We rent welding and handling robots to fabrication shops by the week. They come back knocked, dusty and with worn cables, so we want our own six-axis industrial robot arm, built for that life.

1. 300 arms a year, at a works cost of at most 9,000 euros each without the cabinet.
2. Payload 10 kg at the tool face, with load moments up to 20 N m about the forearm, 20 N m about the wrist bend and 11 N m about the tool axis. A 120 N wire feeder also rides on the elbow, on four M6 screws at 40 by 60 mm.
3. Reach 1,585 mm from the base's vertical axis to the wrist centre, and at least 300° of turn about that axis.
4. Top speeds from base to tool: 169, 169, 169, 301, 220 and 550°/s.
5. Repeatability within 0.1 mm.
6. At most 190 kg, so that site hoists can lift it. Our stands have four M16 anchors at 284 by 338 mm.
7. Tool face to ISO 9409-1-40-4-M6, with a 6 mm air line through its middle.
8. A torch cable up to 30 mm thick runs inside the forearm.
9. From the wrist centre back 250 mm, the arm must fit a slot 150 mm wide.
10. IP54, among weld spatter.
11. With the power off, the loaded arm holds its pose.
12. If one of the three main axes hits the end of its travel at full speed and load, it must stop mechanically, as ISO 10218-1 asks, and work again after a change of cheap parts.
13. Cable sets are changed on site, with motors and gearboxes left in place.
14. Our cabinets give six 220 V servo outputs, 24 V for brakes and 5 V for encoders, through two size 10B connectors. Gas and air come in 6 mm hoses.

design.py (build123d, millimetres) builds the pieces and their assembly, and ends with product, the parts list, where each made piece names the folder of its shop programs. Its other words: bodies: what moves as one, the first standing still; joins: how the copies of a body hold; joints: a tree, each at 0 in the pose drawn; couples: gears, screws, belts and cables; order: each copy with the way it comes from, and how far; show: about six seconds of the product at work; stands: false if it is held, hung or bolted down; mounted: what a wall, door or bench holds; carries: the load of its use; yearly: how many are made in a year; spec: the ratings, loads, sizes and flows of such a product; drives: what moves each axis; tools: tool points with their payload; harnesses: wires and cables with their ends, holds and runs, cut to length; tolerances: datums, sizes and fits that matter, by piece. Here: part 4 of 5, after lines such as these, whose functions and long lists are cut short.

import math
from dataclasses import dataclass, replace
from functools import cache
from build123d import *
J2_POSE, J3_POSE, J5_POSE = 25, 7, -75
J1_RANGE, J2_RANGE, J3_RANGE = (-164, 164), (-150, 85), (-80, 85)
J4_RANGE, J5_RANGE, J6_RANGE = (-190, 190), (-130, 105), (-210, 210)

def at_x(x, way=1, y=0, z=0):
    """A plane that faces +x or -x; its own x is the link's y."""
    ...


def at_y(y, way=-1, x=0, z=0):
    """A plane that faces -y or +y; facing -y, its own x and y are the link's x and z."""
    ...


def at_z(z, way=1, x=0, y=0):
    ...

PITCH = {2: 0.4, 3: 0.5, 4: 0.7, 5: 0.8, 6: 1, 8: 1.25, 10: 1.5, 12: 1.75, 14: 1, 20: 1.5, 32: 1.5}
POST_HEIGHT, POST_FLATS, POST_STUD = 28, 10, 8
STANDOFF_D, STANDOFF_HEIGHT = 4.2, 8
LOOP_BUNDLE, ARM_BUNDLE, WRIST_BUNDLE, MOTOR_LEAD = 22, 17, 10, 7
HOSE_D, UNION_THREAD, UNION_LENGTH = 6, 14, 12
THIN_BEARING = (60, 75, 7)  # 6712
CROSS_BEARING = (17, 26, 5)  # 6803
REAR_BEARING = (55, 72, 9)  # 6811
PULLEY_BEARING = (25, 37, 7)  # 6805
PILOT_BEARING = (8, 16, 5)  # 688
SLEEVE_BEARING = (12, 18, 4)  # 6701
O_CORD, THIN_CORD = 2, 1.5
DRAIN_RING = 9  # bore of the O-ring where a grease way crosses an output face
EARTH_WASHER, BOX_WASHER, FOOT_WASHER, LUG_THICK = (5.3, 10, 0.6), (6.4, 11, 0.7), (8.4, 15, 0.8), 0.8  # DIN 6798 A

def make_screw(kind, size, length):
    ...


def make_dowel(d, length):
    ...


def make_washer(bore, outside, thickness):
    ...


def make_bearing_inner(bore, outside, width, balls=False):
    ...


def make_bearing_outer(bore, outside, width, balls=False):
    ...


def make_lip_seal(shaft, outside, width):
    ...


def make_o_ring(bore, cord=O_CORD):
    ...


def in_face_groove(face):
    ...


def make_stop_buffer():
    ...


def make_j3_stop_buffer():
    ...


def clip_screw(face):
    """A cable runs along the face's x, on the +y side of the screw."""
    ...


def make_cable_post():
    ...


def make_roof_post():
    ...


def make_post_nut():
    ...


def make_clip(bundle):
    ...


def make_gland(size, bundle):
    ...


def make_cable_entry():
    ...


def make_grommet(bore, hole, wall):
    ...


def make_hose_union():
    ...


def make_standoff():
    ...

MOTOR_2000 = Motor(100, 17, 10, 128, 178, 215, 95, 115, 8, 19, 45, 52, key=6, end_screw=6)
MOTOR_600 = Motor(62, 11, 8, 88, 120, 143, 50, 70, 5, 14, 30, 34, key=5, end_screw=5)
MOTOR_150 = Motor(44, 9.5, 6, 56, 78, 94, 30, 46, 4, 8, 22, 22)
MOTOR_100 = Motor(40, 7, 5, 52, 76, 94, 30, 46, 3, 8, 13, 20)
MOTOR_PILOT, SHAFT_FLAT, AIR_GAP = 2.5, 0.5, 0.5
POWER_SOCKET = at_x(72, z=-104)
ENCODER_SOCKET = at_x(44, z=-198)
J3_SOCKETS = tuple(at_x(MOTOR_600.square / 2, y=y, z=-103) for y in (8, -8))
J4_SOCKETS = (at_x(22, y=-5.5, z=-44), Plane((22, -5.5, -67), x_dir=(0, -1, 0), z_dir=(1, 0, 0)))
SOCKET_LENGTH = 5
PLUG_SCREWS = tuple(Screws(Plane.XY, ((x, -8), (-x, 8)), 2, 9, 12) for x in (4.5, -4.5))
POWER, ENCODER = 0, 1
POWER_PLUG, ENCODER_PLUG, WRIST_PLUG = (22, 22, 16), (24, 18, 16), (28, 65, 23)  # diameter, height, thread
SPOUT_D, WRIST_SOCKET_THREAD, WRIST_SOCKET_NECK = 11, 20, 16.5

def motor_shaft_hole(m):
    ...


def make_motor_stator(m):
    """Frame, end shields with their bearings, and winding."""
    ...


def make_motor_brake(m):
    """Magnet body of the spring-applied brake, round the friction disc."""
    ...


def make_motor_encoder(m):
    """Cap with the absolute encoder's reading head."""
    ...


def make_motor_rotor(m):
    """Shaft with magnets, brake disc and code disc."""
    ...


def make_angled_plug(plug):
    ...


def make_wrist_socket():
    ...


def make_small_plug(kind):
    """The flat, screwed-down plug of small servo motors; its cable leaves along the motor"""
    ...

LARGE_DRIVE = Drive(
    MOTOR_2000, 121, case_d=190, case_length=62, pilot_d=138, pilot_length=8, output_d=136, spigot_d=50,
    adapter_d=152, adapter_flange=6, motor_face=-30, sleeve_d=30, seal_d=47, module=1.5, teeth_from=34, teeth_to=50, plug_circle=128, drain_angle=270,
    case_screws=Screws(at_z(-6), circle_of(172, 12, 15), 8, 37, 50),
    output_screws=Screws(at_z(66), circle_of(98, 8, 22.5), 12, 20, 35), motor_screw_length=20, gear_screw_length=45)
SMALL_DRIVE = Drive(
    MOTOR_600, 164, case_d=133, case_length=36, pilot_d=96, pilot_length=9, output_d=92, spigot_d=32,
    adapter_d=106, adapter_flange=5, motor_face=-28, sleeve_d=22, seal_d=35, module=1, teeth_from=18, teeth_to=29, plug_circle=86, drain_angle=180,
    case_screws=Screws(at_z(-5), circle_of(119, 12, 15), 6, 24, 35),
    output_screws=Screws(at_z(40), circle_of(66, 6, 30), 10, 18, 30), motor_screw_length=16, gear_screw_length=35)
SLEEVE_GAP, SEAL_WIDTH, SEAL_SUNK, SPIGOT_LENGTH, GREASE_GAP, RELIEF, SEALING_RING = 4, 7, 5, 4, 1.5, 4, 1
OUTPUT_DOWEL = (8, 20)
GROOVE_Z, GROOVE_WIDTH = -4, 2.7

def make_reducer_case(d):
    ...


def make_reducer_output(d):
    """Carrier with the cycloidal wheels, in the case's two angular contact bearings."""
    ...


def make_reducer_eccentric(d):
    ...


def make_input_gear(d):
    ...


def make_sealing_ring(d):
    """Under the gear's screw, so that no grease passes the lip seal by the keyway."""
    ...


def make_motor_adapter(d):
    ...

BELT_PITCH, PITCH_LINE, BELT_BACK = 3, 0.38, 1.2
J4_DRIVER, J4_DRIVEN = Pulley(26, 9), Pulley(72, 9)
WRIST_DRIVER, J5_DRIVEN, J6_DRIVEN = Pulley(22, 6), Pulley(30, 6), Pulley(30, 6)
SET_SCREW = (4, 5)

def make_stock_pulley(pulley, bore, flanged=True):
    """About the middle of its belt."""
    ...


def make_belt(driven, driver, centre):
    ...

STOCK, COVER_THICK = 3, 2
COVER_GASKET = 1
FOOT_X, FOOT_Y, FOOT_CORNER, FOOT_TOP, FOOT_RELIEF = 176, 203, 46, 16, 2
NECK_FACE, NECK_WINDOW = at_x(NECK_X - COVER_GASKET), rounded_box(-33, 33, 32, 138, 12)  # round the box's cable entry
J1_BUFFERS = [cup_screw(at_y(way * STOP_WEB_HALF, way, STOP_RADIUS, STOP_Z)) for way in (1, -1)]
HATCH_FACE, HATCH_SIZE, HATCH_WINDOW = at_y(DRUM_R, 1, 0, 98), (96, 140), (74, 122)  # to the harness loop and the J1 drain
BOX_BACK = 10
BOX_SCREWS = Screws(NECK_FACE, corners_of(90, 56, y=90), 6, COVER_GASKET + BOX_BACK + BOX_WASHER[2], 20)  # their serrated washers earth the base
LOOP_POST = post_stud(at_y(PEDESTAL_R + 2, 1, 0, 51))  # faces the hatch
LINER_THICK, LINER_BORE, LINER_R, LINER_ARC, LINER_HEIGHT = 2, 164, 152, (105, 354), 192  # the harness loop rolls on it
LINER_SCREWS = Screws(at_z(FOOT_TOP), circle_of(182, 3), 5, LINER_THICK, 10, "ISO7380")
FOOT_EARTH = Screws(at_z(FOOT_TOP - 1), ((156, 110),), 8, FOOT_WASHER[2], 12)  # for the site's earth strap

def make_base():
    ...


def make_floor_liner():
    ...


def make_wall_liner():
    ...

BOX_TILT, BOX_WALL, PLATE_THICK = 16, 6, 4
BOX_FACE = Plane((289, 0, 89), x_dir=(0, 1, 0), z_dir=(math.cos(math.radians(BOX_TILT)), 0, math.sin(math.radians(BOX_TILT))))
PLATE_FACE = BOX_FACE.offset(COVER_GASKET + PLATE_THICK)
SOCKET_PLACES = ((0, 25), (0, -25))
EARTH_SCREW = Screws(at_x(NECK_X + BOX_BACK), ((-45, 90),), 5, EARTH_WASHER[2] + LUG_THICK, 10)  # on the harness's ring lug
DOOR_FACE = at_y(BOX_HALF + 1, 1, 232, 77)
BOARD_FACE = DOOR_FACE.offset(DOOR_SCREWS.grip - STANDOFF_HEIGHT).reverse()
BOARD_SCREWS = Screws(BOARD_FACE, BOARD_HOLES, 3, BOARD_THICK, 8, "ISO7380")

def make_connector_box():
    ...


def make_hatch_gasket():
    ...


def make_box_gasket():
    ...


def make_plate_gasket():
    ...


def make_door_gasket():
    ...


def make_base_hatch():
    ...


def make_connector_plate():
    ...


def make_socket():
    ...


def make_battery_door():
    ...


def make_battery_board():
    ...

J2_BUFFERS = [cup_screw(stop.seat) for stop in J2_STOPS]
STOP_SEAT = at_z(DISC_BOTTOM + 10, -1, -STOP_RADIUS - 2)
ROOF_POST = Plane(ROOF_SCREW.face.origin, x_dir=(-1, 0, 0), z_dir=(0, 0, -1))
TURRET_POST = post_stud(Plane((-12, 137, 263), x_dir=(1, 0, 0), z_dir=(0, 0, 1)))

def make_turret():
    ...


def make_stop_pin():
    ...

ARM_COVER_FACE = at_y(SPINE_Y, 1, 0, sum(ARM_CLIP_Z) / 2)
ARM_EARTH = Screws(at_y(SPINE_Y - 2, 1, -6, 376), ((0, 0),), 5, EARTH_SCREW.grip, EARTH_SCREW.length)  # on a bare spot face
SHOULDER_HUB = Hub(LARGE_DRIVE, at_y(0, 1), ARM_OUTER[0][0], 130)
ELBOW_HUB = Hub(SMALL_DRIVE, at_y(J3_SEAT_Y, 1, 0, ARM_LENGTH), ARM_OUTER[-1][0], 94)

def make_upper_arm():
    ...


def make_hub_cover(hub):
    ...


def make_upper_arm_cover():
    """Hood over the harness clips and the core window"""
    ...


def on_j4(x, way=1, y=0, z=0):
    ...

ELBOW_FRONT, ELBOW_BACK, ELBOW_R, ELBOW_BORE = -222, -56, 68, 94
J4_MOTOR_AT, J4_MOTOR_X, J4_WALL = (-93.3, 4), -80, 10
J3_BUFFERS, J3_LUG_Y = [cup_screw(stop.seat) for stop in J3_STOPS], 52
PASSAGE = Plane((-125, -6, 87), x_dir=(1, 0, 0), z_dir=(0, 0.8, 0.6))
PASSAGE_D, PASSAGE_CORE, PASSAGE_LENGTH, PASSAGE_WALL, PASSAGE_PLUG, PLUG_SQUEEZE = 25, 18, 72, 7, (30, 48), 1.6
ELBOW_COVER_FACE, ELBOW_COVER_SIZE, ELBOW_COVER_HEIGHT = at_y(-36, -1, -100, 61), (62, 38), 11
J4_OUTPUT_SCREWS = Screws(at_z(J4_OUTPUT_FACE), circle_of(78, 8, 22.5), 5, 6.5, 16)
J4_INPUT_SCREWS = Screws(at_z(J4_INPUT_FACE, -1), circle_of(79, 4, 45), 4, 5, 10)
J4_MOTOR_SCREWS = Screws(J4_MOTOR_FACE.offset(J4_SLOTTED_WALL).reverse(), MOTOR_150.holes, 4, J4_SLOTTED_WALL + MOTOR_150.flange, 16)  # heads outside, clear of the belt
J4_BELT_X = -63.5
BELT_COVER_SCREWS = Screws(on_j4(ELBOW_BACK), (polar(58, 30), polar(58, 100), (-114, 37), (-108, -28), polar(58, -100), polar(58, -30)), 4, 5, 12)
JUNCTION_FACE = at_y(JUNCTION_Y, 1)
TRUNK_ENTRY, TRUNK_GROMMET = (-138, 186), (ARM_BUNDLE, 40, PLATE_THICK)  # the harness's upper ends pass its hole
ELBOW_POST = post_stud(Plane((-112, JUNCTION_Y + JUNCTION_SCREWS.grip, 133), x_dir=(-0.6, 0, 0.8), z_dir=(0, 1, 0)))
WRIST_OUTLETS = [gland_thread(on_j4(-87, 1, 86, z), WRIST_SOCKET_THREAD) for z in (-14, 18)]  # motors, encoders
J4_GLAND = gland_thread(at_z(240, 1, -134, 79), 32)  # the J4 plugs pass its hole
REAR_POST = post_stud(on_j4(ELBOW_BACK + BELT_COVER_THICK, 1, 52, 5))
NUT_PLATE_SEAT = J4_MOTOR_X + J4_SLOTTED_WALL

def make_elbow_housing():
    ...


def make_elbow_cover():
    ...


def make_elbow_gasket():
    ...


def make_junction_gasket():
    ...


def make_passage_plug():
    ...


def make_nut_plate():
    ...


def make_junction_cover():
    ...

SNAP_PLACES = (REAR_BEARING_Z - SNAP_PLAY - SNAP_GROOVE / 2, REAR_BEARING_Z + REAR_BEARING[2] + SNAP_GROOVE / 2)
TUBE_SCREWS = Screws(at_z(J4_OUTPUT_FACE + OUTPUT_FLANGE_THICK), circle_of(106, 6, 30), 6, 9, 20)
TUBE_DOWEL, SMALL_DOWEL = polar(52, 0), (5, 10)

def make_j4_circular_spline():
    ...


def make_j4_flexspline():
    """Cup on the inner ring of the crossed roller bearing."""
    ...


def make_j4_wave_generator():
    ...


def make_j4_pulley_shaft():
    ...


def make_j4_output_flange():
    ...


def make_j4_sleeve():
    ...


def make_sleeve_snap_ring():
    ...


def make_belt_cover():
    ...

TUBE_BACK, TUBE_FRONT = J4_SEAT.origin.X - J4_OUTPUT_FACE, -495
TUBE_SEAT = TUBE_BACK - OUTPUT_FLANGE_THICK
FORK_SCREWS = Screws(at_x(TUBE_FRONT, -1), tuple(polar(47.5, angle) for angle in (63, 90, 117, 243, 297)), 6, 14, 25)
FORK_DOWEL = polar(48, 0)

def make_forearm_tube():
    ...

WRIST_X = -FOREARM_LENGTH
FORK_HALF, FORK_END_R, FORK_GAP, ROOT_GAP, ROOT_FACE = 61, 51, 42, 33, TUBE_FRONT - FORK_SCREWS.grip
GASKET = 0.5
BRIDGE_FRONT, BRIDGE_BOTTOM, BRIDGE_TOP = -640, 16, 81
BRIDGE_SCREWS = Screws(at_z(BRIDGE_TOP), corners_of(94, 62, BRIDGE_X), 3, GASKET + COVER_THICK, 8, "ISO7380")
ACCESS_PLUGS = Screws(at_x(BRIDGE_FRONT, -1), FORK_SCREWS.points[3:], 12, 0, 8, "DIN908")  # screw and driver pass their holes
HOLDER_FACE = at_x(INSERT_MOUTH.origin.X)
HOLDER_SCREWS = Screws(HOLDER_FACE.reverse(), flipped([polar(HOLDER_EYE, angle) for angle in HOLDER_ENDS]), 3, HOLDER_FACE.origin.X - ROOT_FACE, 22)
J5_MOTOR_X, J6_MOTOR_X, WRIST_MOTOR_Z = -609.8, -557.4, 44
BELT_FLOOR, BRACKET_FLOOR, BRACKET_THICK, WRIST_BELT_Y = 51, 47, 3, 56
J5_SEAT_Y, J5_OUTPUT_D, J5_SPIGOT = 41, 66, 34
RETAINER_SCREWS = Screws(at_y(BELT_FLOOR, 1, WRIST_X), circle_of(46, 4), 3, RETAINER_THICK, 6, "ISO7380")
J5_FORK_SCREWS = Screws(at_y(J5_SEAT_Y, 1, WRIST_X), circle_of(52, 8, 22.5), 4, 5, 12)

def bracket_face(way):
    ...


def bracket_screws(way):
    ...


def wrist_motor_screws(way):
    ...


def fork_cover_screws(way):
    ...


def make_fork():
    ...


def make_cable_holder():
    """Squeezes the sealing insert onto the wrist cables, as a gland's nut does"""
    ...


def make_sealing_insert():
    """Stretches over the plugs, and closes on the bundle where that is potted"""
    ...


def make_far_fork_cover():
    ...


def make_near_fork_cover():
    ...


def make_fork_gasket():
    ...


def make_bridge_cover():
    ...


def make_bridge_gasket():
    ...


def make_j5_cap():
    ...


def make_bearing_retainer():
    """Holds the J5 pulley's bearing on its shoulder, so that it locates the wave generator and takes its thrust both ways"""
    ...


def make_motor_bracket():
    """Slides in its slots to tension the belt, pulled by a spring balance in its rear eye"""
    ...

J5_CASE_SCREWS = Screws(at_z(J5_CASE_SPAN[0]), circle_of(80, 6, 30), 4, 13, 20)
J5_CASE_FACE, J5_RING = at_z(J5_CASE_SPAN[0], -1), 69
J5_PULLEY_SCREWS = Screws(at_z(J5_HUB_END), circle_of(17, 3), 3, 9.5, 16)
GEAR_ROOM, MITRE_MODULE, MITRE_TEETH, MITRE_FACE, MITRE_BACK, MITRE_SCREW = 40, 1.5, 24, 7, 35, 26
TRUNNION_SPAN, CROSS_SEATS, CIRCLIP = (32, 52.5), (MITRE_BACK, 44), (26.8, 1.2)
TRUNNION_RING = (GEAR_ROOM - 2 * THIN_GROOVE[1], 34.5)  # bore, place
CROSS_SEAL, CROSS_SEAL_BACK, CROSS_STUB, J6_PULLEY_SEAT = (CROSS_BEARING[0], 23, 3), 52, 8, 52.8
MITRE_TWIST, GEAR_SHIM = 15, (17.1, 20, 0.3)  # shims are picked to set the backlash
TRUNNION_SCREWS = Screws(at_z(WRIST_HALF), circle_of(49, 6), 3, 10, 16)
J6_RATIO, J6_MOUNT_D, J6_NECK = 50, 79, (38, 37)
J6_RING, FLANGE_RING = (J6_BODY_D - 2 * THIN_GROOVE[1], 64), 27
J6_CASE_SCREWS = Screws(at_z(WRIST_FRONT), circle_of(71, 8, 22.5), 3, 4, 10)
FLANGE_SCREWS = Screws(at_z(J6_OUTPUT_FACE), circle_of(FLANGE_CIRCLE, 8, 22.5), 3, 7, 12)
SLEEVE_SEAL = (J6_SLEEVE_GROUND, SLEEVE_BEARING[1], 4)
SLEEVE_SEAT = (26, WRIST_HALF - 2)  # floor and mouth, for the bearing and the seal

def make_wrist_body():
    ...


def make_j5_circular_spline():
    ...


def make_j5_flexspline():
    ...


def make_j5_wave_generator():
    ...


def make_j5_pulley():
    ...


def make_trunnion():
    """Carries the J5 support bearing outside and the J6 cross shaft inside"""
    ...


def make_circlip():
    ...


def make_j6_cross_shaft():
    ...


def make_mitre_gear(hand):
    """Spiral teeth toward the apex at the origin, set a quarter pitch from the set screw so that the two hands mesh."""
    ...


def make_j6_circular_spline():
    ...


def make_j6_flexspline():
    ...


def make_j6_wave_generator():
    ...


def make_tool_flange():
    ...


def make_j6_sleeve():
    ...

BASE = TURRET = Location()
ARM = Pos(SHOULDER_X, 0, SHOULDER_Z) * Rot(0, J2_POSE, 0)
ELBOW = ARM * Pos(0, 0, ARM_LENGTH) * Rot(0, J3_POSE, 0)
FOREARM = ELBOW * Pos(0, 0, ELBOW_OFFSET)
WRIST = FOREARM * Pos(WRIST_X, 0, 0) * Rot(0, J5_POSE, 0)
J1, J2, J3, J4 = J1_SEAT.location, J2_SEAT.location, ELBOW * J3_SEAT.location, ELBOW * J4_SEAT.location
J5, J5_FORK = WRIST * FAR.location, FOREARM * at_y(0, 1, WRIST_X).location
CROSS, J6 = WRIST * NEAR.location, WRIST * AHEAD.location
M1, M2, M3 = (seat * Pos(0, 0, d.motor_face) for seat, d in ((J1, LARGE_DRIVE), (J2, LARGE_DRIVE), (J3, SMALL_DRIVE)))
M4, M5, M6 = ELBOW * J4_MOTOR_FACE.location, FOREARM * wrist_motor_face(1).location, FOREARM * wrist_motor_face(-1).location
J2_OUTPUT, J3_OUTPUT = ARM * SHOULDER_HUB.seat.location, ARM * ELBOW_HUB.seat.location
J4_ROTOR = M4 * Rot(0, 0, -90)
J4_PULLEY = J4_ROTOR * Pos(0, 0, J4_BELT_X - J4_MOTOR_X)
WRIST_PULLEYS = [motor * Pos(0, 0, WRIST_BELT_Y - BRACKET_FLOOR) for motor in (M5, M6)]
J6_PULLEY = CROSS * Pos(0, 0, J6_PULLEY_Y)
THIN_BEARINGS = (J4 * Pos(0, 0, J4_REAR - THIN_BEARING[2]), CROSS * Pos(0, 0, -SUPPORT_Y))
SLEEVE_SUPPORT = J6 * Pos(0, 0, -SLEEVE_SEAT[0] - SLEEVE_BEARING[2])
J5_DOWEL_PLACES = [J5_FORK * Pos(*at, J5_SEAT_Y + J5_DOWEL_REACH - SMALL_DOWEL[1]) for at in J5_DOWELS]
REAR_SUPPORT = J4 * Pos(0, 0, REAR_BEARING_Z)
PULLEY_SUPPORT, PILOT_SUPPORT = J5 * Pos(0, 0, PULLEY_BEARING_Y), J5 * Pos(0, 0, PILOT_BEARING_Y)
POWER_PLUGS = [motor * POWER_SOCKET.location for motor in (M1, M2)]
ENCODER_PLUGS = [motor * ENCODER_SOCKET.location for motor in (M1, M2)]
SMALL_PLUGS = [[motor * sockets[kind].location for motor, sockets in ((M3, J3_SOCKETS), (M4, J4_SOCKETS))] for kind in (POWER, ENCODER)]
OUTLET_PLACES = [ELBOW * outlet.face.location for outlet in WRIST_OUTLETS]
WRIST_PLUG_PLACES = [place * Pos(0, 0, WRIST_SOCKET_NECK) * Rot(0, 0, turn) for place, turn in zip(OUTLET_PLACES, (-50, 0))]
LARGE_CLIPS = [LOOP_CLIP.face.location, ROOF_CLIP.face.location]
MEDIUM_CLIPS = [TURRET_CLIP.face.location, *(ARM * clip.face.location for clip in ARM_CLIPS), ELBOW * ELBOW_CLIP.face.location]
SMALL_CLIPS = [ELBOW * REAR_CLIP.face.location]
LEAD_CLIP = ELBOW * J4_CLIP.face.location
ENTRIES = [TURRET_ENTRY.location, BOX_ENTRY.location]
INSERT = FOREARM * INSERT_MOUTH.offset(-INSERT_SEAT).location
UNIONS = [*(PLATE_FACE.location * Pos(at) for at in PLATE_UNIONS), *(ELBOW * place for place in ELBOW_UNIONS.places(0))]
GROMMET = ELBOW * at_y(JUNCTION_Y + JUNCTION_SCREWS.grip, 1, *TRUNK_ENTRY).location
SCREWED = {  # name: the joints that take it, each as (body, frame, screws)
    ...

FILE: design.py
    "J4 output screw": [("forearm", J4, J4_OUTPUT_SCREWS)],
    "J4 input screw, thread lock": [("J4 input", J4, J4_INPUT_SCREWS)],
    "J4 motor screw, thread lock": [("elbow", ELBOW, J4_MOTOR_SCREWS)],
    "Belt cover screw": [("elbow", ELBOW, BELT_COVER_SCREWS)],
    "Tube screw": [("forearm", J4, TUBE_SCREWS)],
    "Fork screw": [("forearm", FOREARM, FORK_SCREWS)],
    "Holder screw": [("forearm", FOREARM, HOLDER_SCREWS)],
    "Access plug": [("forearm", FOREARM, ACCESS_PLUGS)],
    "Bridge screw": [("forearm", FOREARM, BRIDGE_SCREWS)],
    "Bracket screw, thread lock": [("forearm", FOREARM, bracket_screws(way)) for way in (1, -1)],
    "Wrist motor screw, thread lock": [("forearm", FOREARM, wrist_motor_screws(way)) for way in (1, -1)],
    "Fork cover screw": [("forearm", FOREARM, fork_cover_screws(way)) for way in (1, -1)],
    "J5 fork screw": [("forearm", FOREARM, J5_FORK_SCREWS)],
    "J5 case screw": [("wrist", J5, J5_CASE_SCREWS)],
    "J5 pulley screw, thread lock": [("J5 input", J5, J5_PULLEY_SCREWS)],
    "Retainer screw, thread lock": [("forearm", FOREARM, RETAINER_SCREWS)],
    "Trunnion screw": [("wrist", CROSS, TRUNNION_SCREWS)],
    "J6 case screw": [("wrist", J6, J6_CASE_SCREWS)],
    "Flange screw": [("flange", J6, FLANGE_SCREWS)],
}


def screws(name):
    return [frame * place * make_screw(s.kind, s.size, s.length) for _, frame, s in SCREWED[name] for place in s.places(s.grip)]


def placed(piece, *places):
    return [place * piece for place in places]


def seal_place(d):
    return Pos(0, 0, d.motor_face + SEAL_SUNK)


def dowel_place(d):
    return Pos(*d.dowel, d.output_face - OUTPUT_DOWEL[1] / 2)


def drain_place(d):
    return Pos(*d.drain, d.output_face + O_CORD / 4)


def on_gasket(face):
    return face.offset(COVER_GASKET).location


def on_flat(shaft, z=0):
    return at_x(shaft / 2 - SHAFT_FLAT + SET_SCREW[1], z=z).location


def fork_side(y):
    return FOREARM * at_y(y, -1, WRIST_X).location


if __name__ == "__main__":
    assembly = Compound(children=[
        BASE * make_base(),  # Base-1
        LINER_SCREWS.face.location * make_floor_liner(),  # Floor liner-1
        Pos(0, 0, FOOT_TOP + LINER_THICK) * Rot(0, 0, LINER_ARC[0]) * make_wall_liner(),  # Wall liner-1
        HATCH_FACE.location * make_hatch_gasket(),  # Hatch gasket-1
        on_gasket(HATCH_FACE) * make_base_hatch(),  # Base hatch-1
        NECK_FACE.location * make_box_gasket(),  # Box gasket-1
        BASE * make_connector_box(),  # Connector box-1
        *placed(make_washer(*BOX_WASHER), *BOX_SCREWS.places(COVER_GASKET + BOX_BACK)),  # Box lock washer
        BOX_FACE.location * make_plate_gasket(),  # Plate gasket-1
        on_gasket(BOX_FACE) * make_connector_plate(),  # Connector plate-1
        PLATE_FACE.location * Pos(SOCKET_PLACES[0]) * make_socket(),  # Signal socket-1
        PLATE_FACE.location * Pos(SOCKET_PLACES[1]) * make_socket(),  # Power socket-1
        *placed(make_washer(*EARTH_WASHER), *EARTH_SCREW.places(0), ARM * ARM_EARTH.places(0)[0]),  # Earth lock washer
        FOOT_EARTH.places(0)[0] * make_washer(*FOOT_WASHER),  # Foot lock washer-1
        DOOR_FACE.location * make_door_gasket(),  # Door gasket-1
        on_gasket(DOOR_FACE) * make_battery_door(),  # Battery door-1
        *placed(make_standoff(), *BOARD_SCREWS.places(-STANDOFF_HEIGHT)),  # Standoff
        BOARD_FACE.location * make_battery_board(),  # Battery board-1
        TURRET * make_turret(),  # Turret-1
        STOP_SEAT.location * make_stop_pin(),  # Stop pin-1
        *placed(make_stop_buffer(), *(s.face.location for s in J1_BUFFERS + J2_BUFFERS)),  # Stop buffer
        *placed(make_j3_stop_buffer(), *(ELBOW * s.face.location for s in J3_BUFFERS)),  # J3 stop buffer
        *placed(make_reducer_case(LARGE_DRIVE), J1, J2),  # Large reducer case
        *placed(make_reducer_output(LARGE_DRIVE), J1, J2_OUTPUT),  # Large reducer output
        *placed(make_reducer_eccentric(LARGE_DRIVE), J1, J2),  # Large reducer eccentric
        *placed(make_motor_adapter(LARGE_DRIVE), J1, J2),  # Large motor adapter
        *placed(make_input_gear(LARGE_DRIVE), J1, J2),  # Large input gear
        *placed(make_sealing_ring(LARGE_DRIVE), J1, J2),  # Large sealing ring
        *placed(make_lip_seal(LARGE_DRIVE.sleeve_d, LARGE_DRIVE.seal_d, SEAL_WIDTH), *(seat * seal_place(LARGE_DRIVE) for seat in (J1, J2))),  # Large lip seal
        *placed(make_o_ring(LARGE_DRIVE.groove_d), *(seat * Pos(0, 0, GROOVE_Z) for seat in (J1, J2))),  # Large O-ring
        *placed(make_o_ring(DRAIN_RING), J1 * drain_place(LARGE_DRIVE), J2_OUTPUT * drain_place(LARGE_DRIVE), J3_OUTPUT * drain_place(SMALL_DRIVE)),  # Drain O-ring
        *placed(make_motor_stator(MOTOR_2000), M1, M2),  # Large motor stator
        *placed(make_motor_rotor(MOTOR_2000), M1, M2),  # Large motor rotor
        *placed(make_motor_brake(MOTOR_2000), M1, M2),  # Large motor brake
        *placed(make_motor_encoder(MOTOR_2000), M1, M2),  # Large motor encoder
        *placed(make_angled_plug(POWER_PLUG), *POWER_PLUGS),  # Power plug
        *placed(make_angled_plug(ENCODER_PLUG), *ENCODER_PLUGS),  # Encoder plug
        ARM * make_upper_arm(),  # Upper arm-1
        ARM * ARM_COVER_FACE.location * make_upper_arm_cover(),  # Upper arm cover-1
        ARM * SHOULDER_HUB.cover_screws.face.location * make_hub_cover(SHOULDER_HUB),  # Shoulder hub cover-1
        ARM * ELBOW_HUB.cover_screws.face.location * make_hub_cover(ELBOW_HUB),  # Elbow hub cover-1
        ELBOW * make_elbow_housing(),  # Elbow housing-1
        ELBOW * ELBOW_COVER_FACE.location * make_elbow_gasket(),  # Elbow gasket-1
        ELBOW * on_gasket(ELBOW_COVER_FACE) * make_elbow_cover(),  # Elbow cover-1
        ELBOW * JUNCTION_FACE.location * make_junction_gasket(),  # Junction gasket-1
        ELBOW * on_gasket(JUNCTION_FACE) * make_junction_cover(),  # Junction cover-1
        ELBOW * PASSAGE.location * make_passage_plug(),  # Passage plug-1
        J3 * make_reducer_case(SMALL_DRIVE),  # J3 reducer case-1
        J3_OUTPUT * make_reducer_output(SMALL_DRIVE),  # J3 reducer output-1
        J3 * make_reducer_eccentric(SMALL_DRIVE),  # J3 reducer eccentric-1
        J3 * make_motor_adapter(SMALL_DRIVE),  # J3 motor adapter-1
        J3 * make_input_gear(SMALL_DRIVE),  # J3 input gear-1
        J3 * make_sealing_ring(SMALL_DRIVE),  # J3 sealing ring-1
        J3 * seal_place(SMALL_DRIVE) * make_lip_seal(SMALL_DRIVE.sleeve_d, SMALL_DRIVE.seal_d, SEAL_WIDTH),  # J3 lip seal-1
        J3 * Pos(0, 0, GROOVE_Z) * make_o_ring(SMALL_DRIVE.groove_d),  # J3 O-ring-1
        M3 * make_motor_stator(MOTOR_600),  # J3 motor stator-1
        M3 * make_motor_rotor(MOTOR_600),  # J3 motor rotor-1
        M3 * make_motor_brake(MOTOR_600),  # J3 motor brake-1
        M3 * make_motor_encoder(MOTOR_600),  # J3 motor encoder-1
        M4 * make_motor_stator(MOTOR_150),  # J4 motor stator-1
        J4_ROTOR * make_motor_rotor(MOTOR_150),  # J4 motor rotor-1
        M4 * make_motor_brake(MOTOR_150),  # J4 motor brake-1
        M4 * make_motor_encoder(MOTOR_150),  # J4 motor encoder-1
        ELBOW * on_j4(NUT_PLATE_SEAT, 1, *J4_MOTOR_AT).location * make_nut_plate(),  # Nut plate-1
        *placed(make_small_plug(POWER), *SMALL_PLUGS[POWER]),  # Small plug
        *placed(make_small_plug(ENCODER), *SMALL_PLUGS[ENCODER]),  # Small encoder plug
        J4_PULLEY * make_stock_pulley(J4_DRIVER, MOTOR_150.shaft),  # J4 motor pulley-1
        ELBOW * on_j4(J4_BELT_X).location * make_belt(J4_DRIVEN, J4_DRIVER, J4_MOTOR_AT),  # J4 belt-1
        J4 * make_j4_pulley_shaft(),  # J4 pulley shaft-1
        J4 * make_j4_circular_spline(),  # J4 circular spline-1
        J4 * make_j4_flexspline(),  # J4 flexspline-1
        J4 * make_j4_wave_generator(),  # J4 wave generator-1
        J4 * make_j4_output_flange(),  # J4 output flange-1
        J4 * make_j4_sleeve(),  # J4 sleeve-1
        ELBOW * on_j4(ELBOW_BACK).location * make_belt_cover(),  # Belt cover-1
        *placed(make_bearing_inner(*THIN_BEARING, balls=True), *THIN_BEARINGS),  # Support bearing inner ring
        *placed(make_bearing_outer(*THIN_BEARING, balls=True), *THIN_BEARINGS),  # Support bearing outer ring
        REAR_SUPPORT * make_bearing_inner(*REAR_BEARING, balls=True),  # Rear bearing inner ring-1
        REAR_SUPPORT * make_bearing_outer(*REAR_BEARING, balls=True),  # Rear bearing outer ring-1
        *placed(make_sleeve_snap_ring(), *(J4 * Pos(0, 0, z) for z in SNAP_PLACES)),  # Sleeve snap ring
        FOREARM * make_forearm_tube(),  # Forearm tube-1
        FOREARM * make_fork(),  # Fork-1
        *placed(make_fork_gasket(), fork_side(FORK_HALF + GASKET), fork_side(-FORK_HALF)),  # Fork gasket
        fork_side(FORK_HALF + GASKET + COVER_THICK) * make_far_fork_cover(),  # Far fork cover-1
        fork_side(-FORK_HALF - GASKET) * make_near_fork_cover(),  # Near fork cover-1
        fork_side(-FORK_HALF - GASKET - COVER_THICK) * make_j5_cap(),  # J5 cap-1
        FOREARM * Pos(0, 0, BRIDGE_TOP) * make_bridge_gasket(),  # Bridge gasket-1
        FOREARM * Pos(0, 0, BRIDGE_TOP + GASKET) * make_bridge_cover(),  # Bridge cover-1
        *placed(make_motor_bracket(), *(FOREARM * bracket_face(way).location for way in (1, -1))),  # Motor bracket
        *placed(make_motor_stator(MOTOR_100), M5, M6),  # Wrist motor stator
        *placed(make_motor_rotor(MOTOR_100), M5, M6),  # Wrist motor rotor
        *placed(make_motor_brake(MOTOR_100), M5, M6),  # Wrist motor brake
        *placed(make_motor_encoder(MOTOR_100), M5, M6),  # Wrist motor encoder
        *placed(make_stock_pulley(WRIST_DRIVER, MOTOR_100.shaft), *WRIST_PULLEYS),  # Wrist motor pulley
        fork_side(WRIST_BELT_Y) * make_belt(J5_DRIVEN, WRIST_DRIVER, (J5_MOTOR_X - WRIST_X, WRIST_MOTOR_Z)),  # J5 belt-1
        fork_side(-WRIST_BELT_Y) * make_belt(J6_DRIVEN, WRIST_DRIVER, (J6_MOTOR_X - WRIST_X, WRIST_MOTOR_Z)),  # J6 belt-1
        WRIST * make_wrist_body(),  # Wrist body-1
        J5 * make_j5_circular_spline(),  # J5 circular spline-1
        J5_FORK * make_j5_flexspline(),  # J5 flexspline-1
        J5 * make_j5_wave_generator(),  # J5 wave generator-1
        J5 * make_j5_pulley(),  # J5 pulley-1
        PULLEY_SUPPORT * make_bearing_inner(*PULLEY_BEARING, balls=True),  # Pulley bearing inner ring-1
        PULLEY_SUPPORT * make_bearing_outer(*PULLEY_BEARING, balls=True),  # Pulley bearing outer ring-1
        FOREARM * RETAINER_SCREWS.face.location * make_bearing_retainer(),  # Bearing retainer-1
        PILOT_SUPPORT * make_bearing_inner(*PILOT_BEARING, balls=True),  # Pilot bearing inner ring-1
        PILOT_SUPPORT * make_bearing_outer(*PILOT_BEARING, balls=True),  # Pilot bearing outer ring-1
        J5 * in_face_groove(J5_CASE_FACE) * make_o_ring(J5_RING, THIN_CORD),  # J5 O-ring-1

        CROSS * make_trunnion(),  # Trunnion-1
        CROSS * Pos(0, 0, TRUNNION_RING[1]) * make_o_ring(TRUNNION_RING[0], THIN_CORD),  # Trunnion O-ring-1
        CROSS * at_z(CROSS_SEAL_BACK, -1).location * make_lip_seal(*CROSS_SEAL),  # Cross lip seal-1
        CROSS * make_j6_cross_shaft(),  # J6 cross shaft-1
        *placed(make_bearing_inner(*CROSS_BEARING), *(CROSS * Pos(0, 0, z) for z in CROSS_SEATS)),  # Cross bearing inner ring
        *placed(make_bearing_outer(*CROSS_BEARING), *(CROSS * Pos(0, 0, z) for z in CROSS_SEATS)),  # Cross bearing outer ring
        J6_PULLEY * make_stock_pulley(J6_DRIVEN, CROSS_STUB, flanged=False),  # J6 pulley-1
        CROSS * Pos(0, 0, CROSS_SEATS[0]) * make_circlip(),  # Circlip-1
        CROSS * make_mitre_gear(1),  # Mitre gear-1
        J6 * make_mitre_gear(-1),  # Mating mitre gear-1
        *placed(make_washer(*GEAR_SHIM), *(axis * Pos(0, 0, MITRE_BACK - GEAR_SHIM[2]) for axis in (CROSS, J6))),  # Gear shim
        J6 * make_j6_circular_spline(),  # J6 circular spline-1
        J6 * make_j6_flexspline(),  # J6 flexspline-1
        J6 * make_j6_wave_generator(),  # J6 wave generator-1
        J6 * Pos(0, 0, J6_RING[1]) * make_o_ring(J6_RING[0], THIN_CORD),  # J6 O-ring-1
        J6 * in_face_groove(FLANGE_SCREWS.face) * make_o_ring(FLANGE_RING, THIN_CORD),  # Flange O-ring-1
        J6 * make_tool_flange(),  # Tool flange-1
        J6 * make_j6_sleeve(),  # J6 sleeve-1
        J6 * Pos(0, 0, -SLEEVE_SEAT[1]) * make_lip_seal(*SLEEVE_SEAL),  # Sleeve lip seal-1
        SLEEVE_SUPPORT * make_bearing_inner(*SLEEVE_BEARING, balls=True),  # Sleeve bearing inner ring-1
        SLEEVE_SUPPORT * make_bearing_outer(*SLEEVE_BEARING, balls=True),  # Sleeve bearing outer ring-1
        *placed(make_screw("ISO4026", *SET_SCREW), J4_PULLEY * on_flat(MOTOR_150.shaft), *(pulley * on_flat(MOTOR_100.shaft) for pulley in WRIST_PULLEYS),
                *(axis * on_flat(CROSS_BEARING[0], MITRE_SCREW) for axis in (CROSS, J6)), J6_PULLEY * on_flat(CROSS_STUB)),  # Set screw, thread lock
        *placed(make_dowel(*OUTPUT_DOWEL), J1 * dowel_place(LARGE_DRIVE), J2_OUTPUT * dowel_place(LARGE_DRIVE), J3_OUTPUT * dowel_place(SMALL_DRIVE)),  # Output dowel
        *placed(make_dowel(*SMALL_DOWEL), *(FOREARM * at_x(x - SMALL_DOWEL[1] / 2, 1, *at).location
                                            for x, at in ((TUBE_SEAT, TUBE_DOWEL), (TUBE_FRONT, FORK_DOWEL))), *J5_DOWEL_PLACES),  # Forearm dowel
        *placed(make_cable_post(), TURRET_POST.face.location, ELBOW * ELBOW_POST.face.location, ELBOW * REAR_POST.face.location, LOOP_POST.face.location),  # Cable post
        ROOF_POST.location * make_roof_post(),  # Roof post-1
        ELBOW * ELBOW_POST.face.offset(-PLATE_THICK).reverse().location * make_post_nut(),  # Post nut-1
        *placed(make_clip(LOOP_BUNDLE), *LARGE_CLIPS),  # Large cable clip
        *placed(make_clip(ARM_BUNDLE), *MEDIUM_CLIPS),  # Cable clip
        *placed(make_clip(WRIST_BUNDLE), *SMALL_CLIPS),  # Small cable clip
        LEAD_CLIP * make_clip(MOTOR_LEAD),  # Lead clip-1
        *placed(make_cable_entry(), *ENTRIES),  # Cable entry
        OUTLET_PLACES[0] * make_wrist_socket(),  # Wrist socket-1
        OUTLET_PLACES[1] * make_wrist_socket(),  # Wrist signal socket-1
        WRIST_PLUG_PLACES[0] * make_angled_plug(WRIST_PLUG),  # Wrist plug-1
        WRIST_PLUG_PLACES[1] * make_angled_plug(WRIST_PLUG),  # Wrist signal plug-1
        ELBOW * J4_GLAND.face.location * make_gland(J4_GLAND.size, MOTOR_LEAD),  # J4 cable gland-1
        INSERT * make_sealing_insert(),  # Sealing insert-1
        FOREARM * HOLDER_FACE.location * make_cable_holder(),  # Cable holder-1
        *placed(make_hose_union(), *UNIONS),  # Hose union
        GROMMET * make_grommet(*TRUNK_GROMMET),  # Grommet-1
        *screws("Large case screw"),  # Large case screw
        *screws("Large output screw"),  # Large output screw
        *screws("Large motor screw"),  # Large motor screw
        *screws("Large gear screw, thread lock"),  # Large gear screw, thread lock
        *screws("Grease plug"),  # Grease plug
        *screws("J3 case screw"),  # J3 case screw
        *screws("J3 output screw"),  # J3 output screw
        *screws("J3 motor screw"),  # J3 motor screw
        *screws("J3 gear screw, thread lock"),  # J3 gear screw, thread lock
        *screws("Box screw"),  # Box screw
        *screws("Plate screw"),  # Plate screw
        *screws("Socket screw"),  # Socket screw
        *screws("Earth screw"),  # Earth screw
        *screws("Foot earth screw"),  # Foot earth screw
        *screws("Door screw"),  # Door screw
        *screws("Hatch screw"),  # Hatch screw
        *screws("Plug screw"),  # Plug screw
        *screws("Buffer screw, thread lock"),  # Buffer screw, thread lock
        *screws("Stop screw, thread lock"),  # Stop screw, thread lock
        *screws("Liner screw"),  # Liner screw
        *screws("Entry screw"),  # Entry screw
        *screws("Roof screw, thread lock"),  # Roof screw, thread lock
        *screws("Board screw"),  # Board screw
        *screws("Hub cover screw"),  # Hub cover screw
        *screws("Arm cover screw"),  # Arm cover screw
        *screws("Clip screw"),  # Clip screw
        *screws("Elbow cover screw"),  # Elbow cover screw
        *screws("Junction screw"),  # Junction screw
        *screws("J4 case screw"),  # J4 case screw
        *screws("J4 output screw"),  # J4 output screw
        *screws("J4 input screw, thread lock"),  # J4 input screw, thread lock
        *screws("J4 motor screw, thread lock"),  # J4 motor screw, thread lock
        *screws("Belt cover screw"),  # Belt cover screw
        *screws("Tube screw"),  # Tube screw
        *screws("Fork screw"),  # Fork screw
        *screws("Holder screw"),  # Holder screw
        *screws("Access plug"),  # Access plug
        *screws("Bridge screw"),  # Bridge screw
        *screws("Bracket screw, thread lock"),  # Bracket screw, thread lock
        *screws("Wrist motor screw, thread lock"),  # Wrist motor screw, thread lock
        *screws("Fork cover screw"),  # Fork cover screw
        *screws("J5 fork screw"),  # J5 fork screw
        *screws("J5 case screw"),  # J5 case screw
        *screws("J5 pulley screw, thread lock"),  # J5 pulley screw, thread lock
        *screws("Retainer screw, thread lock"),  # Retainer screw, thread lock
        *screws("Trunnion screw"),  # Trunnion screw
        *screws("J6 case screw"),  # J6 case screw
        *screws("Flange screw"),  # Flange screw
    ])


# ---------------------------------------------------------------- Pieces
WHITE, BLACK, DARK_STEEL = "#f1f1f1 paint", "#232323 paint", "blackened steel"
# The A356 castings come from the foundry in temper T6, the iron ones stress relieved, the 42CrMo4 bar tempered
IRON, CAST_ALLOY, ALLOY, SHEET_ALLOY, SHEET_STEEL = "ductile iron", "aluminium A356", "aluminium 6061-T6", "aluminium 5052-H32", "steel DC01"
GEAR_STEEL, SHAFT_STEEL, STEEL = "case-hardening steel 16MnCr5", "alloy steel 42CrMo4", "steel C45"
MADE = {
    "Base": (IRON, BLACK), "Connector box": (CAST_ALLOY, BLACK), "Connector plate": (SHEET_STEEL, BLACK), "Battery door": (SHEET_STEEL, BLACK),
    "Battery board": ("FR4", "green plastic"), "Turret": (IRON, WHITE), "Stop pin": (SHAFT_STEEL, DARK_STEEL),
    "Large motor adapter": (STEEL, DARK_STEEL), "Large input gear": (GEAR_STEEL, "steel"),
    "J3 motor adapter": (STEEL, DARK_STEEL), "J3 input gear": (GEAR_STEEL, "steel"),
    "Upper arm": (IRON, WHITE), "Upper arm cover": ("ABS", "#f1f1f1 plastic"), "Shoulder hub cover": (SHEET_ALLOY, WHITE), "Elbow hub cover": (SHEET_ALLOY, WHITE),
    "Elbow housing": (CAST_ALLOY, WHITE), "Elbow cover": ("PA12", "#232323 plastic"), "Junction cover": (SHEET_STEEL, BLACK), "Belt cover": (ALLOY, WHITE),
    "J4 pulley shaft": (ALLOY, "aluminium"), "J4 output flange": (ALLOY, "aluminium"), "J4 sleeve": (STEEL, DARK_STEEL),
    "Forearm tube": (CAST_ALLOY, WHITE), "Fork": (CAST_ALLOY, WHITE), "Fork gasket": ("rubber NBR", "light grey rubber"),
    "Far fork cover": (SHEET_ALLOY, WHITE), "Near fork cover": (SHEET_ALLOY, WHITE), "Bridge cover": (SHEET_ALLOY, WHITE), "J5 cap": (ALLOY, BLACK),
    "Cable holder": (SHEET_STEEL, "zinc steel"), "Motor bracket": (SHEET_STEEL, "zinc steel"), "Wrist body": (ALLOY, BLACK), "J5 pulley": (STEEL, DARK_STEEL), "Trunnion": (STEEL, DARK_STEEL),
    "J6 cross shaft": (SHAFT_STEEL, DARK_STEEL), "Tool flange": (SHAFT_STEEL, DARK_STEEL), "J6 sleeve": ("stainless steel 304", "stainless steel"),
    "Bridge gasket": ("rubber NBR", "light grey rubber"), "Base hatch": (SHEET_STEEL, BLACK),
    "Stop buffer": ("aluminium 6063-T6", "aluminium"), "Nut plate": (SHEET_STEEL, "zinc steel"), "Floor liner": ("PP", "white plastic"), "Wall liner": ("PP", "white plastic"),
    **{name: ("rubber NBR", "black rubber") for name in ("Hatch gasket", "Box gasket", "Plate gasket", "Door gasket", "Elbow gasket", "Junction gasket", "Sealing insert")},
    "J3 stop buffer": ("aluminium 6063-T6", "aluminium"), "Bearing retainer": (SHEET_STEEL, "zinc steel"),
}


def female(s, depth=None):
    return [{"male": False, "d": s.size, "pitch": PITCH[s.size], "from": list(a.position), "to": list(b.position)}
            for a, b in zip(s.places(0), s.places(-(depth or s.thread)))]


def thread(male, plane, size, start, end, pitch=None):
    return [{"male": male, "d": size, "pitch": pitch or PITCH[size], "from": list(plane.offset(start).origin), "to": list(plane.offset(end).origin)}]


def bought(name, grams, finish="steel", material="steel", threads=()):
    return {"bought": name, "grams": grams, "finish": finish, "material": material, **({"threads": list(threads)} if threads else {})}


BRIGHT_SCREWS = ("Tube screw", "Fork screw", "Fork cover screw", "Bridge screw", "Belt cover screw", "Hub cover screw", "Arm cover screw", "Earth screw", "Foot earth screw")


def screw_piece(name, s):
    if s.kind == "DIN908":
        return bought(f"screw plug M{s.size} with sealing ring", s.size - 3, DARK_STEEL, threads=thread(True, Plane.XY, s.size, 0, -s.length))
    return {"bought": f"{s.kind} M{s.size}x{s.length}", "finish": "zinc steel" if name in BRIGHT_SCREWS else DARK_STEEL}


def socket_threads(size, *sockets):
    return [t for socket in sockets for t in thread(True, socket, size, 0, SOCKET_LENGTH, 1)]


def plug_threads(sockets, *kinds):
    return [t for kind in kinds for t in female(PLUG_SCREWS[kind].on(sockets[kind]))]


def servo(title, rating, grams, stator=(), rotor=(), brake=(), encoder=()):
    name = f"AC servo motor 220 V {rating} and 17-bit multi-turn absolute encoder"
    parts = (("stator", BLACK, stator), ("rotor", "steel", rotor), ("brake", BLACK, brake), ("encoder", BLACK, encoder))
    return {f"{title} motor {part}": bought(name, mass, finish, threads=threads) for (part, finish, threads), mass in zip(parts, grams)}


def cycloidal(title, name, d, grams):
    return {f"{title} reducer case": bought(name, grams[0], DARK_STEEL), f"{title} reducer output": bought(name, grams[1], DARK_STEEL, threads=female(d.output_screws)),
            f"{title} reducer eccentric": bought(name, grams[2]), f"{title} O-ring": stock_o_ring(d.groove_d, O_CORD),
            f"{title} sealing ring": bought(f"sealing ring DIN 7603 A {d.motor.end_screw}x{d.motor.end_screw + 4}x{SEALING_RING}", 0.4, "copper", "copper"),
            f"{title} lip seal": bought(f"radial shaft seal {d.sleeve_d}x{d.seal_d}x{SEAL_WIDTH} FKM", 12, "black rubber", "rubber FKM")}


def strain_wave(title, name, grams, flexspline=(), generator=()):
    name += ", with crossed roller bearing"
    return {f"{title} circular spline": bought(name, grams[0], DARK_STEEL), f"{title} flexspline": bought(name, grams[1], DARK_STEEL, threads=flexspline),
            f"{title} wave generator": bought(name, grams[2], threads=generator)}


def stock_pulley(p, bore, grams, kind="flanged"):
    return bought(f"{kind} timing pulley HTD {BELT_PITCH}M, {p.teeth} teeth, bore {bore}", grams, "aluminium", "aluminium",
                  thread(False, at_x(0), SET_SCREW[0], p.radius, bore / 2))


def stock_o_ring(bore, cord=THIN_CORD):
    return {"bought": f"ORING {bore:g}x{cord}", "material": "rubber NBR"}


PIECES = {
    **{name: {"folder": name.lower().replace(" ", "_"), "material": material, "finish": finish} for name, (material, finish) in MADE.items()},
    **{name: screw_piece(name, joints[0][2]) for name, joints in SCREWED.items()},
    **servo("Large", "2 kW 6.4 N m 3000 rpm, with 24 V brake 8 N m", (3800, 1600, 1100, 200), socket_threads(POWER_PLUG[2], POWER_SOCKET),
            female(motor_shaft_hole(MOTOR_2000)), encoder=socket_threads(ENCODER_PLUG[2], ENCODER_SOCKET)),
    **servo("J3", "600 W 1.9 N m 3000 rpm, top speed 5000 rpm, with 24 V brake 2.4 N m", (1200, 500, 420, 80), rotor=female(motor_shaft_hole(MOTOR_600)),
            brake=plug_threads(J3_SOCKETS, POWER, ENCODER)),
    **servo("J4", "150 W 0.48 N m 3000 rpm, with short shaft, 24 V brake 0.5 N m", (450, 150, 200, 30),
            plug_threads(J4_SOCKETS, POWER), brake=plug_threads(J4_SOCKETS, ENCODER)),
    **servo("Wrist", "100 W 0.32 N m 3000 rpm, with short shaft, 24 V brake 0.35 N m", (360, 130, 180, 30)),
    **cycloidal("Large", "cycloidal reducer size 80, 121:1, rated 784 N m, with angular contact main bearings", LARGE_DRIVE, (3900, 5100, 300)),
    **cycloidal("J3", "cycloidal reducer size 25, 164:1, rated 245 N m, with angular contact main bearings", SMALL_DRIVE, (1600, 1500, 110)),
    **strain_wave("J4", "hollow strain wave reducer size 32, 50:1", (850, 750, 550), female(J4_OUTPUT_SCREWS), female(J4_INPUT_SCREWS)),
    **strain_wave("J5", "flat strain wave reducer size 20, 100:1, with two 5 mm dowel holes in its output", (260, 220, 90), female(replace(J5_FORK_SCREWS, face=at_z(J5_SEAT_Y))), female(J5_PULLEY_SCREWS)),
    **strain_wave("J6", f"hollow strain wave reducer size 17, {J6_RATIO}:1, rated 16 N m, repeated peak 34 N m", (290, 240, 110), female(FLANGE_SCREWS)),
    "J4 motor pulley": stock_pulley(J4_DRIVER, MOTOR_150.shaft, 22),
    "Wrist motor pulley": stock_pulley(WRIST_DRIVER, MOTOR_100.shaft, 7),
    "J6 pulley": stock_pulley(J6_DRIVEN, CROSS_STUB, 10, "plain"),
    "J4 belt": bought("timing belt HTD 339-3M-9", 8, "black rubber", "rubber CR"),
    "J5 belt": bought("timing belt HTD 420-3M-6", 7, "black rubber", "rubber CR"),
    "J6 belt": bought("timing belt HTD 522-3M-6", 8, "black rubber", "rubber CR"),
    **{name: bought(f"spiral mitre bevel gear, {hand} hand, module {MITRE_MODULE}, {MITRE_TEETH} teeth, case-hardened and ground", 55,
                    threads=thread(False, at_x(0, z=MITRE_SCREW), SET_SCREW[0], 14, CROSS_BEARING[0] / 2))
       for name, hand in (("Mitre gear", "right"), ("Mating mitre gear", "left"))},
    "Gear shim": bought("shim ring {:.0f}x{}x{}".format(*GEAR_SHIM), 0.2),
    "Sleeve bearing inner ring": bought("thin-section ball bearing 6701, 12x18x4", 1.3),
    "Sleeve bearing outer ring": bought("thin-section ball bearing 6701, 12x18x4", 1.8),
    "Support bearing inner ring": bought("thin-section ball bearing 6712-2RS, 60x75x7", 25),
    "Support bearing outer ring": bought("thin-section ball bearing 6712-2RS, 60x75x7", 40),
    **{f"{title} bearing {race} ring": bought("ball bearing {}-2RS, {}x{}x{}".format(number, *sizes), mass)
       for title, number, sizes, grams in (("Rear", 6811, REAR_BEARING, (35, 48)), ("Pulley", 6805, PULLEY_BEARING, (9, 13)), ("Pilot", 688, PILOT_BEARING, (1.5, 2.3)))
       for race, mass in zip(("inner", "outer"), grams)},
    "Drain O-ring": stock_o_ring(DRAIN_RING, O_CORD), "J5 O-ring": stock_o_ring(J5_RING), "Flange O-ring": stock_o_ring(FLANGE_RING),
    "Trunnion O-ring": stock_o_ring(TRUNNION_RING[0]), "J6 O-ring": stock_o_ring(J6_RING[0]),
    "Cross lip seal": bought("radial shaft seal {}x{}x{} FKM".format(*CROSS_SEAL), 2, "black rubber", "rubber FKM"),
    "Cross bearing inner ring": {"bought": "BEARING 6803"},
    "Cross bearing outer ring": {"bought": "BEARING 6803"},
    "Circlip": {**bought("internal snap ring SB 26x1.2, without lugs", 1.5, material="spring steel"), "flexible": True},
    "Sleeve snap ring": {**bought("external snap ring SW 55x1.5, without lugs", 4.7, material="spring steel"), "flexible": True},
    "Sleeve lip seal": bought("radial shaft seal {:.0f}x{}x{} NBR".format(*SLEEVE_SEAL), 2, "black rubber", "rubber NBR"),
    "Set screw, thread lock": {"bought": "ISO4026 M{}x{}".format(*SET_SCREW)},
    "Output dowel": {"bought": "ISO2338 {}x{}".format(*OUTPUT_DOWEL)},
    "Forearm dowel": {"bought": "ISO2338 {}x{}".format(*SMALL_DOWEL)},
    "Box lock washer": bought("serrated lock washer DIN 6798 A 6.4", 0.4, "zinc steel"),
    "Earth lock washer": bought("serrated lock washer DIN 6798 A 5.3", 0.3, "zinc steel"),
    "Foot lock washer": bought("serrated lock washer DIN 6798 A 8.4", 0.8, "zinc steel"),
    "Post nut": {"bought": "ISO4035 M5"},
    "Standoff": {"bought": f"STANDOFF M3x{STANDOFF_HEIGHT}"},
    "Roof post": bought(f"hexagon spacer M5x{POST_HEIGHT}, tapped through", 15, "zinc steel", threads=thread(False, Plane.XY, 5, 0, POST_HEIGHT)),
    "Cable post": bought(f"hexagon spacer M5x{POST_HEIGHT}, male and female", 17, "zinc steel",
                         threads=thread(True, Plane.XY, 5, 0, -POST_STUD) + female(clip_screw(at_z(POST_HEIGHT)))),
    **{name: bought(f"rubber-lined P-clip DIN 3016, {bundle} mm", 10, "black rubber")
       for name, bundle in (("Large cable clip", LOOP_BUNDLE), ("Cable clip", ARM_BUNDLE), ("Small cable clip", WRIST_BUNDLE), ("Lead clip", MOTOR_LEAD))},
    "J4 cable gland": bought(f"split cable gland M{J4_GLAND.size}x1.5 with slit insert, IP67", 32, "black plastic", "PA6", thread(True, Plane.XY, J4_GLAND.size, 0, -J4_GLAND.length)),
    "Cable entry": bought(f"split cable entry frame for cut-out size 10B, with flange seal and slit insert for {LOOP_BUNDLE} mm, IP65", 85, "black plastic", "PA6"),
    "Passage plug": bought(f"split rubber sealing plug for a {PASSAGE_D} mm bore and a {MOTOR_LEAD} mm cable", 10, "black rubber", "rubber EPDM"),
    "Hose union": bought("push-in bulkhead union for 6 mm hose, M14x1, with sealing ring", 12, "nickel", "brass", thread(True, Plane.XY, UNION_THREAD, 0, -UNION_LENGTH)),
    "Grommet": bought("slit rubber grommet {}x{}x{}, IP54".format(*TRUNK_GROMMET), 3, "black rubber", "rubber EPDM"),
    "Power plug": bought("angled motor plug M16, 6 poles, 14 A 630 V", 35, BLACK, "zinc", thread(False, Plane.XY, POWER_PLUG[2], 0, SOCKET_LENGTH + 1, 1)),
    "Encoder plug": bought("angled encoder plug M16, 7 poles, screened", 30, BLACK, "zinc", thread(False, Plane.XY, ENCODER_PLUG[2], 0, SOCKET_LENGTH + 1, 1)),
    **{name: piece for title, kind in (("Wrist", "M23 for motors, 12 poles, 8 A 300 V"), ("Wrist signal", "M23 for encoders, 17 poles, screened")) for name, piece in (
        (f"{title} socket", bought(f"screw-in socket {kind}, with O-ring, insert clipped in from behind", 60, "nickel", "zinc",
                                   thread(True, Plane.XY, WRIST_SOCKET_THREAD, 0, -WRIST_OUTLETS[0].length) + socket_threads(WRIST_PLUG[2], at_z(WRIST_SOCKET_NECK)))),
        (f"{title} plug", bought(f"angled plug {kind}", 110, "nickel", "zinc", thread(False, Plane.XY, WRIST_PLUG[2], 0, SOCKET_LENGTH + 1, 1))))},
    "Small plug": bought("flat servo motor plug, keyed, 7 poles, 6 A 250 V, 18 A for seconds", 8, "black plastic", "PBT-GF30"),
    "Small encoder plug": bought("flat servo encoder plug, keyed, 7 poles, 1 A 30 V, screened", 8, "black plastic", "PBT-GF30"),
    "Power socket": bought("heavy-duty bulkhead socket size 10B with latch and flange seal, modular insert: 8 crimp pins 16 A 400 V, 28 pins 10 A 250 V", 190, BLACK, "aluminium"),
    "Signal socket": bought("heavy-duty bulkhead socket size 10B with latch and flange seal, 42 gilded crimp sockets, screened", 190, BLACK, "aluminium"),
}


# ---------------------------------------------------------------- Bodies and joints
def numbered(name, *numbers):
    return [f"{name}-{n}" for n in numbers]


def first(*names):
    return [f"{name}-1" for name in names]


def screw_copies(name, joint=0):
    counts = [len(s.points) for _, _, s in SCREWED[name]]
    return numbered(name, *range(sum(counts[:joint]) + 1, sum(counts[:joint + 1]) + 1))


def motor_case(title, n=1):
    return [f"{title} motor {part}-{n}" for part in ("stator", "brake", "encoder")]


def point(frame, *local):
    return [round(v, 3) for v in (frame * Pos(*(local or (0, 0, 0)))).position]


def way(frame, *local):
    return [round(v, 6) for v in (frame * Pos(*(local or (0, 0, 1)))).position - frame.position]


BODIES = {
    "base": first("Base", "Large reducer output"),
    "turret": first("Turret", "Stop pin", "Cable entry", "Cable post", "Roof post", "Cable clip") + ["Large cable clip-2"] + numbered("Stop buffer", 3, 4)
    + motor_case("Large", 1) + motor_case("Large", 2)
    + [f"{name}-{n}" for name in ("Large reducer case", "Large motor adapter", "Large lip seal", "Large O-ring", "Power plug", "Encoder plug") for n in (1, 2)],
    "upper arm": first("Upper arm", "Upper arm cover", "Shoulder hub cover", "Elbow hub cover", "J3 reducer output") + ["Large reducer output-2", "Earth lock washer-2"]
    + numbered("Output dowel", 2, 3) + numbered("Cable clip", 2, 3) + numbered("Drain O-ring", 2, 3),
    "elbow": first("Elbow housing", "Elbow cover", "Junction cover", "J3 reducer case", "J3 motor adapter", "J3 lip seal", "J3 O-ring", "J4 belt", "J4 circular spline",
                   "Belt cover", "Support bearing outer ring", "Small cable clip", "Grommet", "Post nut", "Wrist socket", "Wrist plug",
                   "Wrist signal socket", "Wrist signal plug", "J4 cable gland", "Elbow gasket", "Junction gasket", "Passage plug", "Nut plate", "Lead clip",
                   "Rear bearing outer ring") + motor_case("J3") + motor_case("J4")
    + numbered("Small plug", 1, 2) + numbered("Small encoder plug", 1, 2) + numbered("Cable post", 2, 3) + numbered("Hose union", 3, 4) + ["Cable clip-4"]
    + numbered("J3 stop buffer", 1, 2),
    "forearm": first("Forearm tube", "Fork", "J4 flexspline", "J4 output flange", "J4 sleeve", "Far fork cover", "Near fork cover", "J5 cap", "Bridge cover",
                     "J5 belt", "J6 belt", "J5 flexspline", "Cable holder", "Sealing insert", "Bridge gasket", "Rear bearing inner ring", "Pulley bearing outer ring",
                     "Bearing retainer")
    + motor_case("Wrist", 1) + motor_case("Wrist", 2) + numbered("Fork gasket", 1, 2)
    + numbered("Motor bracket", 1, 2) + numbered("Forearm dowel", 1, 2, 3, 4) + numbered("Sleeve snap ring", 1, 2) + ["Support bearing outer ring-2"],
    "wrist": first("Wrist body", "J5 circular spline", "Trunnion", "Circlip", "J6 circular spline", "Sleeve lip seal", "Sleeve bearing outer ring",
                   "Pilot bearing outer ring", "J5 O-ring", "J6 O-ring", "Trunnion O-ring", "Cross lip seal")
    + numbered("Cross bearing outer ring", 1, 2) + ["Support bearing inner ring-2"],
    "flange": first("Tool flange", "J6 flexspline", "J6 sleeve", "Sleeve bearing inner ring", "Flange O-ring"),
    **{f"J{n} rotor": [f"Large {part}-{n}" for part in ("motor rotor", "input gear", "sealing ring", "reducer eccentric")] for n in (1, 2)},
    "J3 rotor": first("J3 motor rotor", "J3 input gear", "J3 sealing ring", "J3 reducer eccentric"),
    "J4 rotor": first("J4 motor rotor", "J4 motor pulley", "Set screw, thread lock"),
    "J4 input": first("J4 pulley shaft", "J4 wave generator", "Support bearing inner ring"),
    "J5 rotor": first("Wrist motor rotor", "Wrist motor pulley") + ["Set screw, thread lock-2"],
    "J5 input": first("J5 pulley", "J5 wave generator", "Pulley bearing inner ring", "Pilot bearing inner ring"),
    "J6 rotor": ["Wrist motor rotor-2", "Wrist motor pulley-2", "Set screw, thread lock-3"],
    "J6 cross shaft": first("J6 cross shaft", "J6 pulley", "Mitre gear", "Gear shim") + numbered("Cross bearing inner ring", 1, 2) + numbered("Set screw, thread lock", 4, 6),
    "J6 input": ["J6 wave generator-1", "Mating mitre gear-1", "Gear shim-2", "Set screw, thread lock-5"],
}
for screw_name, screw_joints in SCREWED.items():
    for index, (body_name, _, _) in enumerate(screw_joints):
        BODIES[body_name] += screw_copies(screw_name, index)


def hinge(name, on, moves, frame, travel=None, pose=0, sense=1):
    return {"name": name, "type": "hinge", "on": on, "moves": moves, "at": point(frame), "axis": way(frame, 0, 0, sense),
            **({"range": [end - pose for end in travel]} if travel else {})}


JOINTS = [  # ranges are the controller's; the buffers of J1 to J3 stand 1 to 2 degrees beyond them
    hinge("J1", "base", "turret", J1, J1_RANGE, sense=-1), hinge("J2", "turret", "upper arm", J2, J2_RANGE, J2_POSE),
    hinge("J3", "upper arm", "elbow", J3, J3_RANGE, J3_POSE), hinge("J4", "elbow", "forearm", J4, J4_RANGE),
    hinge("J5", "forearm", "wrist", J5, J5_RANGE, J5_POSE), hinge("J6", "wrist", "flange", J6, J6_RANGE),
    *(hinge(name, on, name, frame) for name, on, frame in (
        ("J1 rotor", "turret", M1), ("J2 rotor", "turret", M2), ("J3 rotor", "elbow", M3), ("J4 input", "elbow", J4), ("J4 rotor", "elbow", M4),
        ("J5 input", "forearm", J5), ("J5 rotor", "forearm", M5), ("J6 input", "wrist", J6), ("J6 cross shaft", "wrist", CROSS), ("J6 rotor", "forearm", M6))),
]

COUPLES = [
    *({"follows": follows, "drive": follows[:2], "ratio": ratio, "between": between, "unit": True} for follows, ratio, between in (
        ("J1 rotor", LARGE_DRIVE.ratio, first("Large reducer eccentric", "Large reducer output")),
        ("J2 rotor", LARGE_DRIVE.ratio, ["Large reducer eccentric-2", "Large reducer output-2"]),
        ("J3 rotor", -SMALL_DRIVE.ratio, first("J3 reducer eccentric", "J3 reducer output")),
        ("J4 input", -50, first("J4 wave generator", "J4 flexspline")),
        ("J5 input", 101, first("J5 wave generator", "J5 circular spline")),
        ("J6 input", -J6_RATIO, first("J6 wave generator", "J6 flexspline")))),
    {"follows": "J4 rotor", "drive": "J4 input", "between": first("J4 motor pulley", "J4 pulley shaft"), "belt": "J4 belt-1"},
    {"follows": "J5 rotor", "drive": "J5 input", "between": first("Wrist motor pulley", "J5 pulley"), "belt": "J5 belt-1"},
    {"follows": "J6 cross shaft", "drive": "J6 input", "ratio": -1, "between": first("Mitre gear", "Mating mitre gear")},
    {"follows": "J6 rotor", "drive": "J6 cross shaft", "between": ["Wrist motor pulley-2", "J6 pulley-1"], "belt": "J6 belt-1"},  # it follows J5 too
]
JOINS = [
    *([a, b, "press"] for a, b in (
        *((f"Standoff-{n}", "Battery door-1") for n in (1, 2, 3, 4)),
        *((f"Large lip seal-{n}", f"Large motor adapter-{n}") for n in (1, 2)), ("J3 lip seal-1", "J3 motor adapter-1"), ("Sleeve lip seal-1", "Wrist body-1"),
        *((f"Output dowel-{n}", f"Large reducer output-{n}") for n in (1, 2)), ("Output dowel-3", "J3 reducer output-1"),
        ("Forearm dowel-1", "J4 output flange-1"), ("Forearm dowel-2", "Forearm tube-1"),
        *((f"Forearm dowel-{n}", "J5 flexspline-1") for n in (3, 4)),
        ("Support bearing inner ring-1", "J4 pulley shaft-1"), ("Support bearing outer ring-2", "Fork-1"), ("Sleeve bearing outer ring-1", "Wrist body-1"),
        ("Rear bearing inner ring-1", "J4 sleeve-1"), ("Pulley bearing inner ring-1", "J5 pulley-1"),
        ("Pilot bearing outer ring-1", "Wrist body-1"), ("Cross lip seal-1", "Trunnion-1"), ("Passage plug-1", "Elbow housing-1"),
        *((f"Cross bearing inner ring-{n}", "J6 cross shaft-1") for n in (1, 2)))),
    ["J4 sleeve-1", "J4 output flange-1", "glue"], ["J6 sleeve-1", "Tool flange-1", "glue"],  # cured on a mandrel, to run true
    ["J5 cap-1", "Near fork cover-1", "glue"],  # also seals the cover's centring hole
    ["Wall liner-1", "Floor liner-1", "weld"],  # by hot air, from outside
]
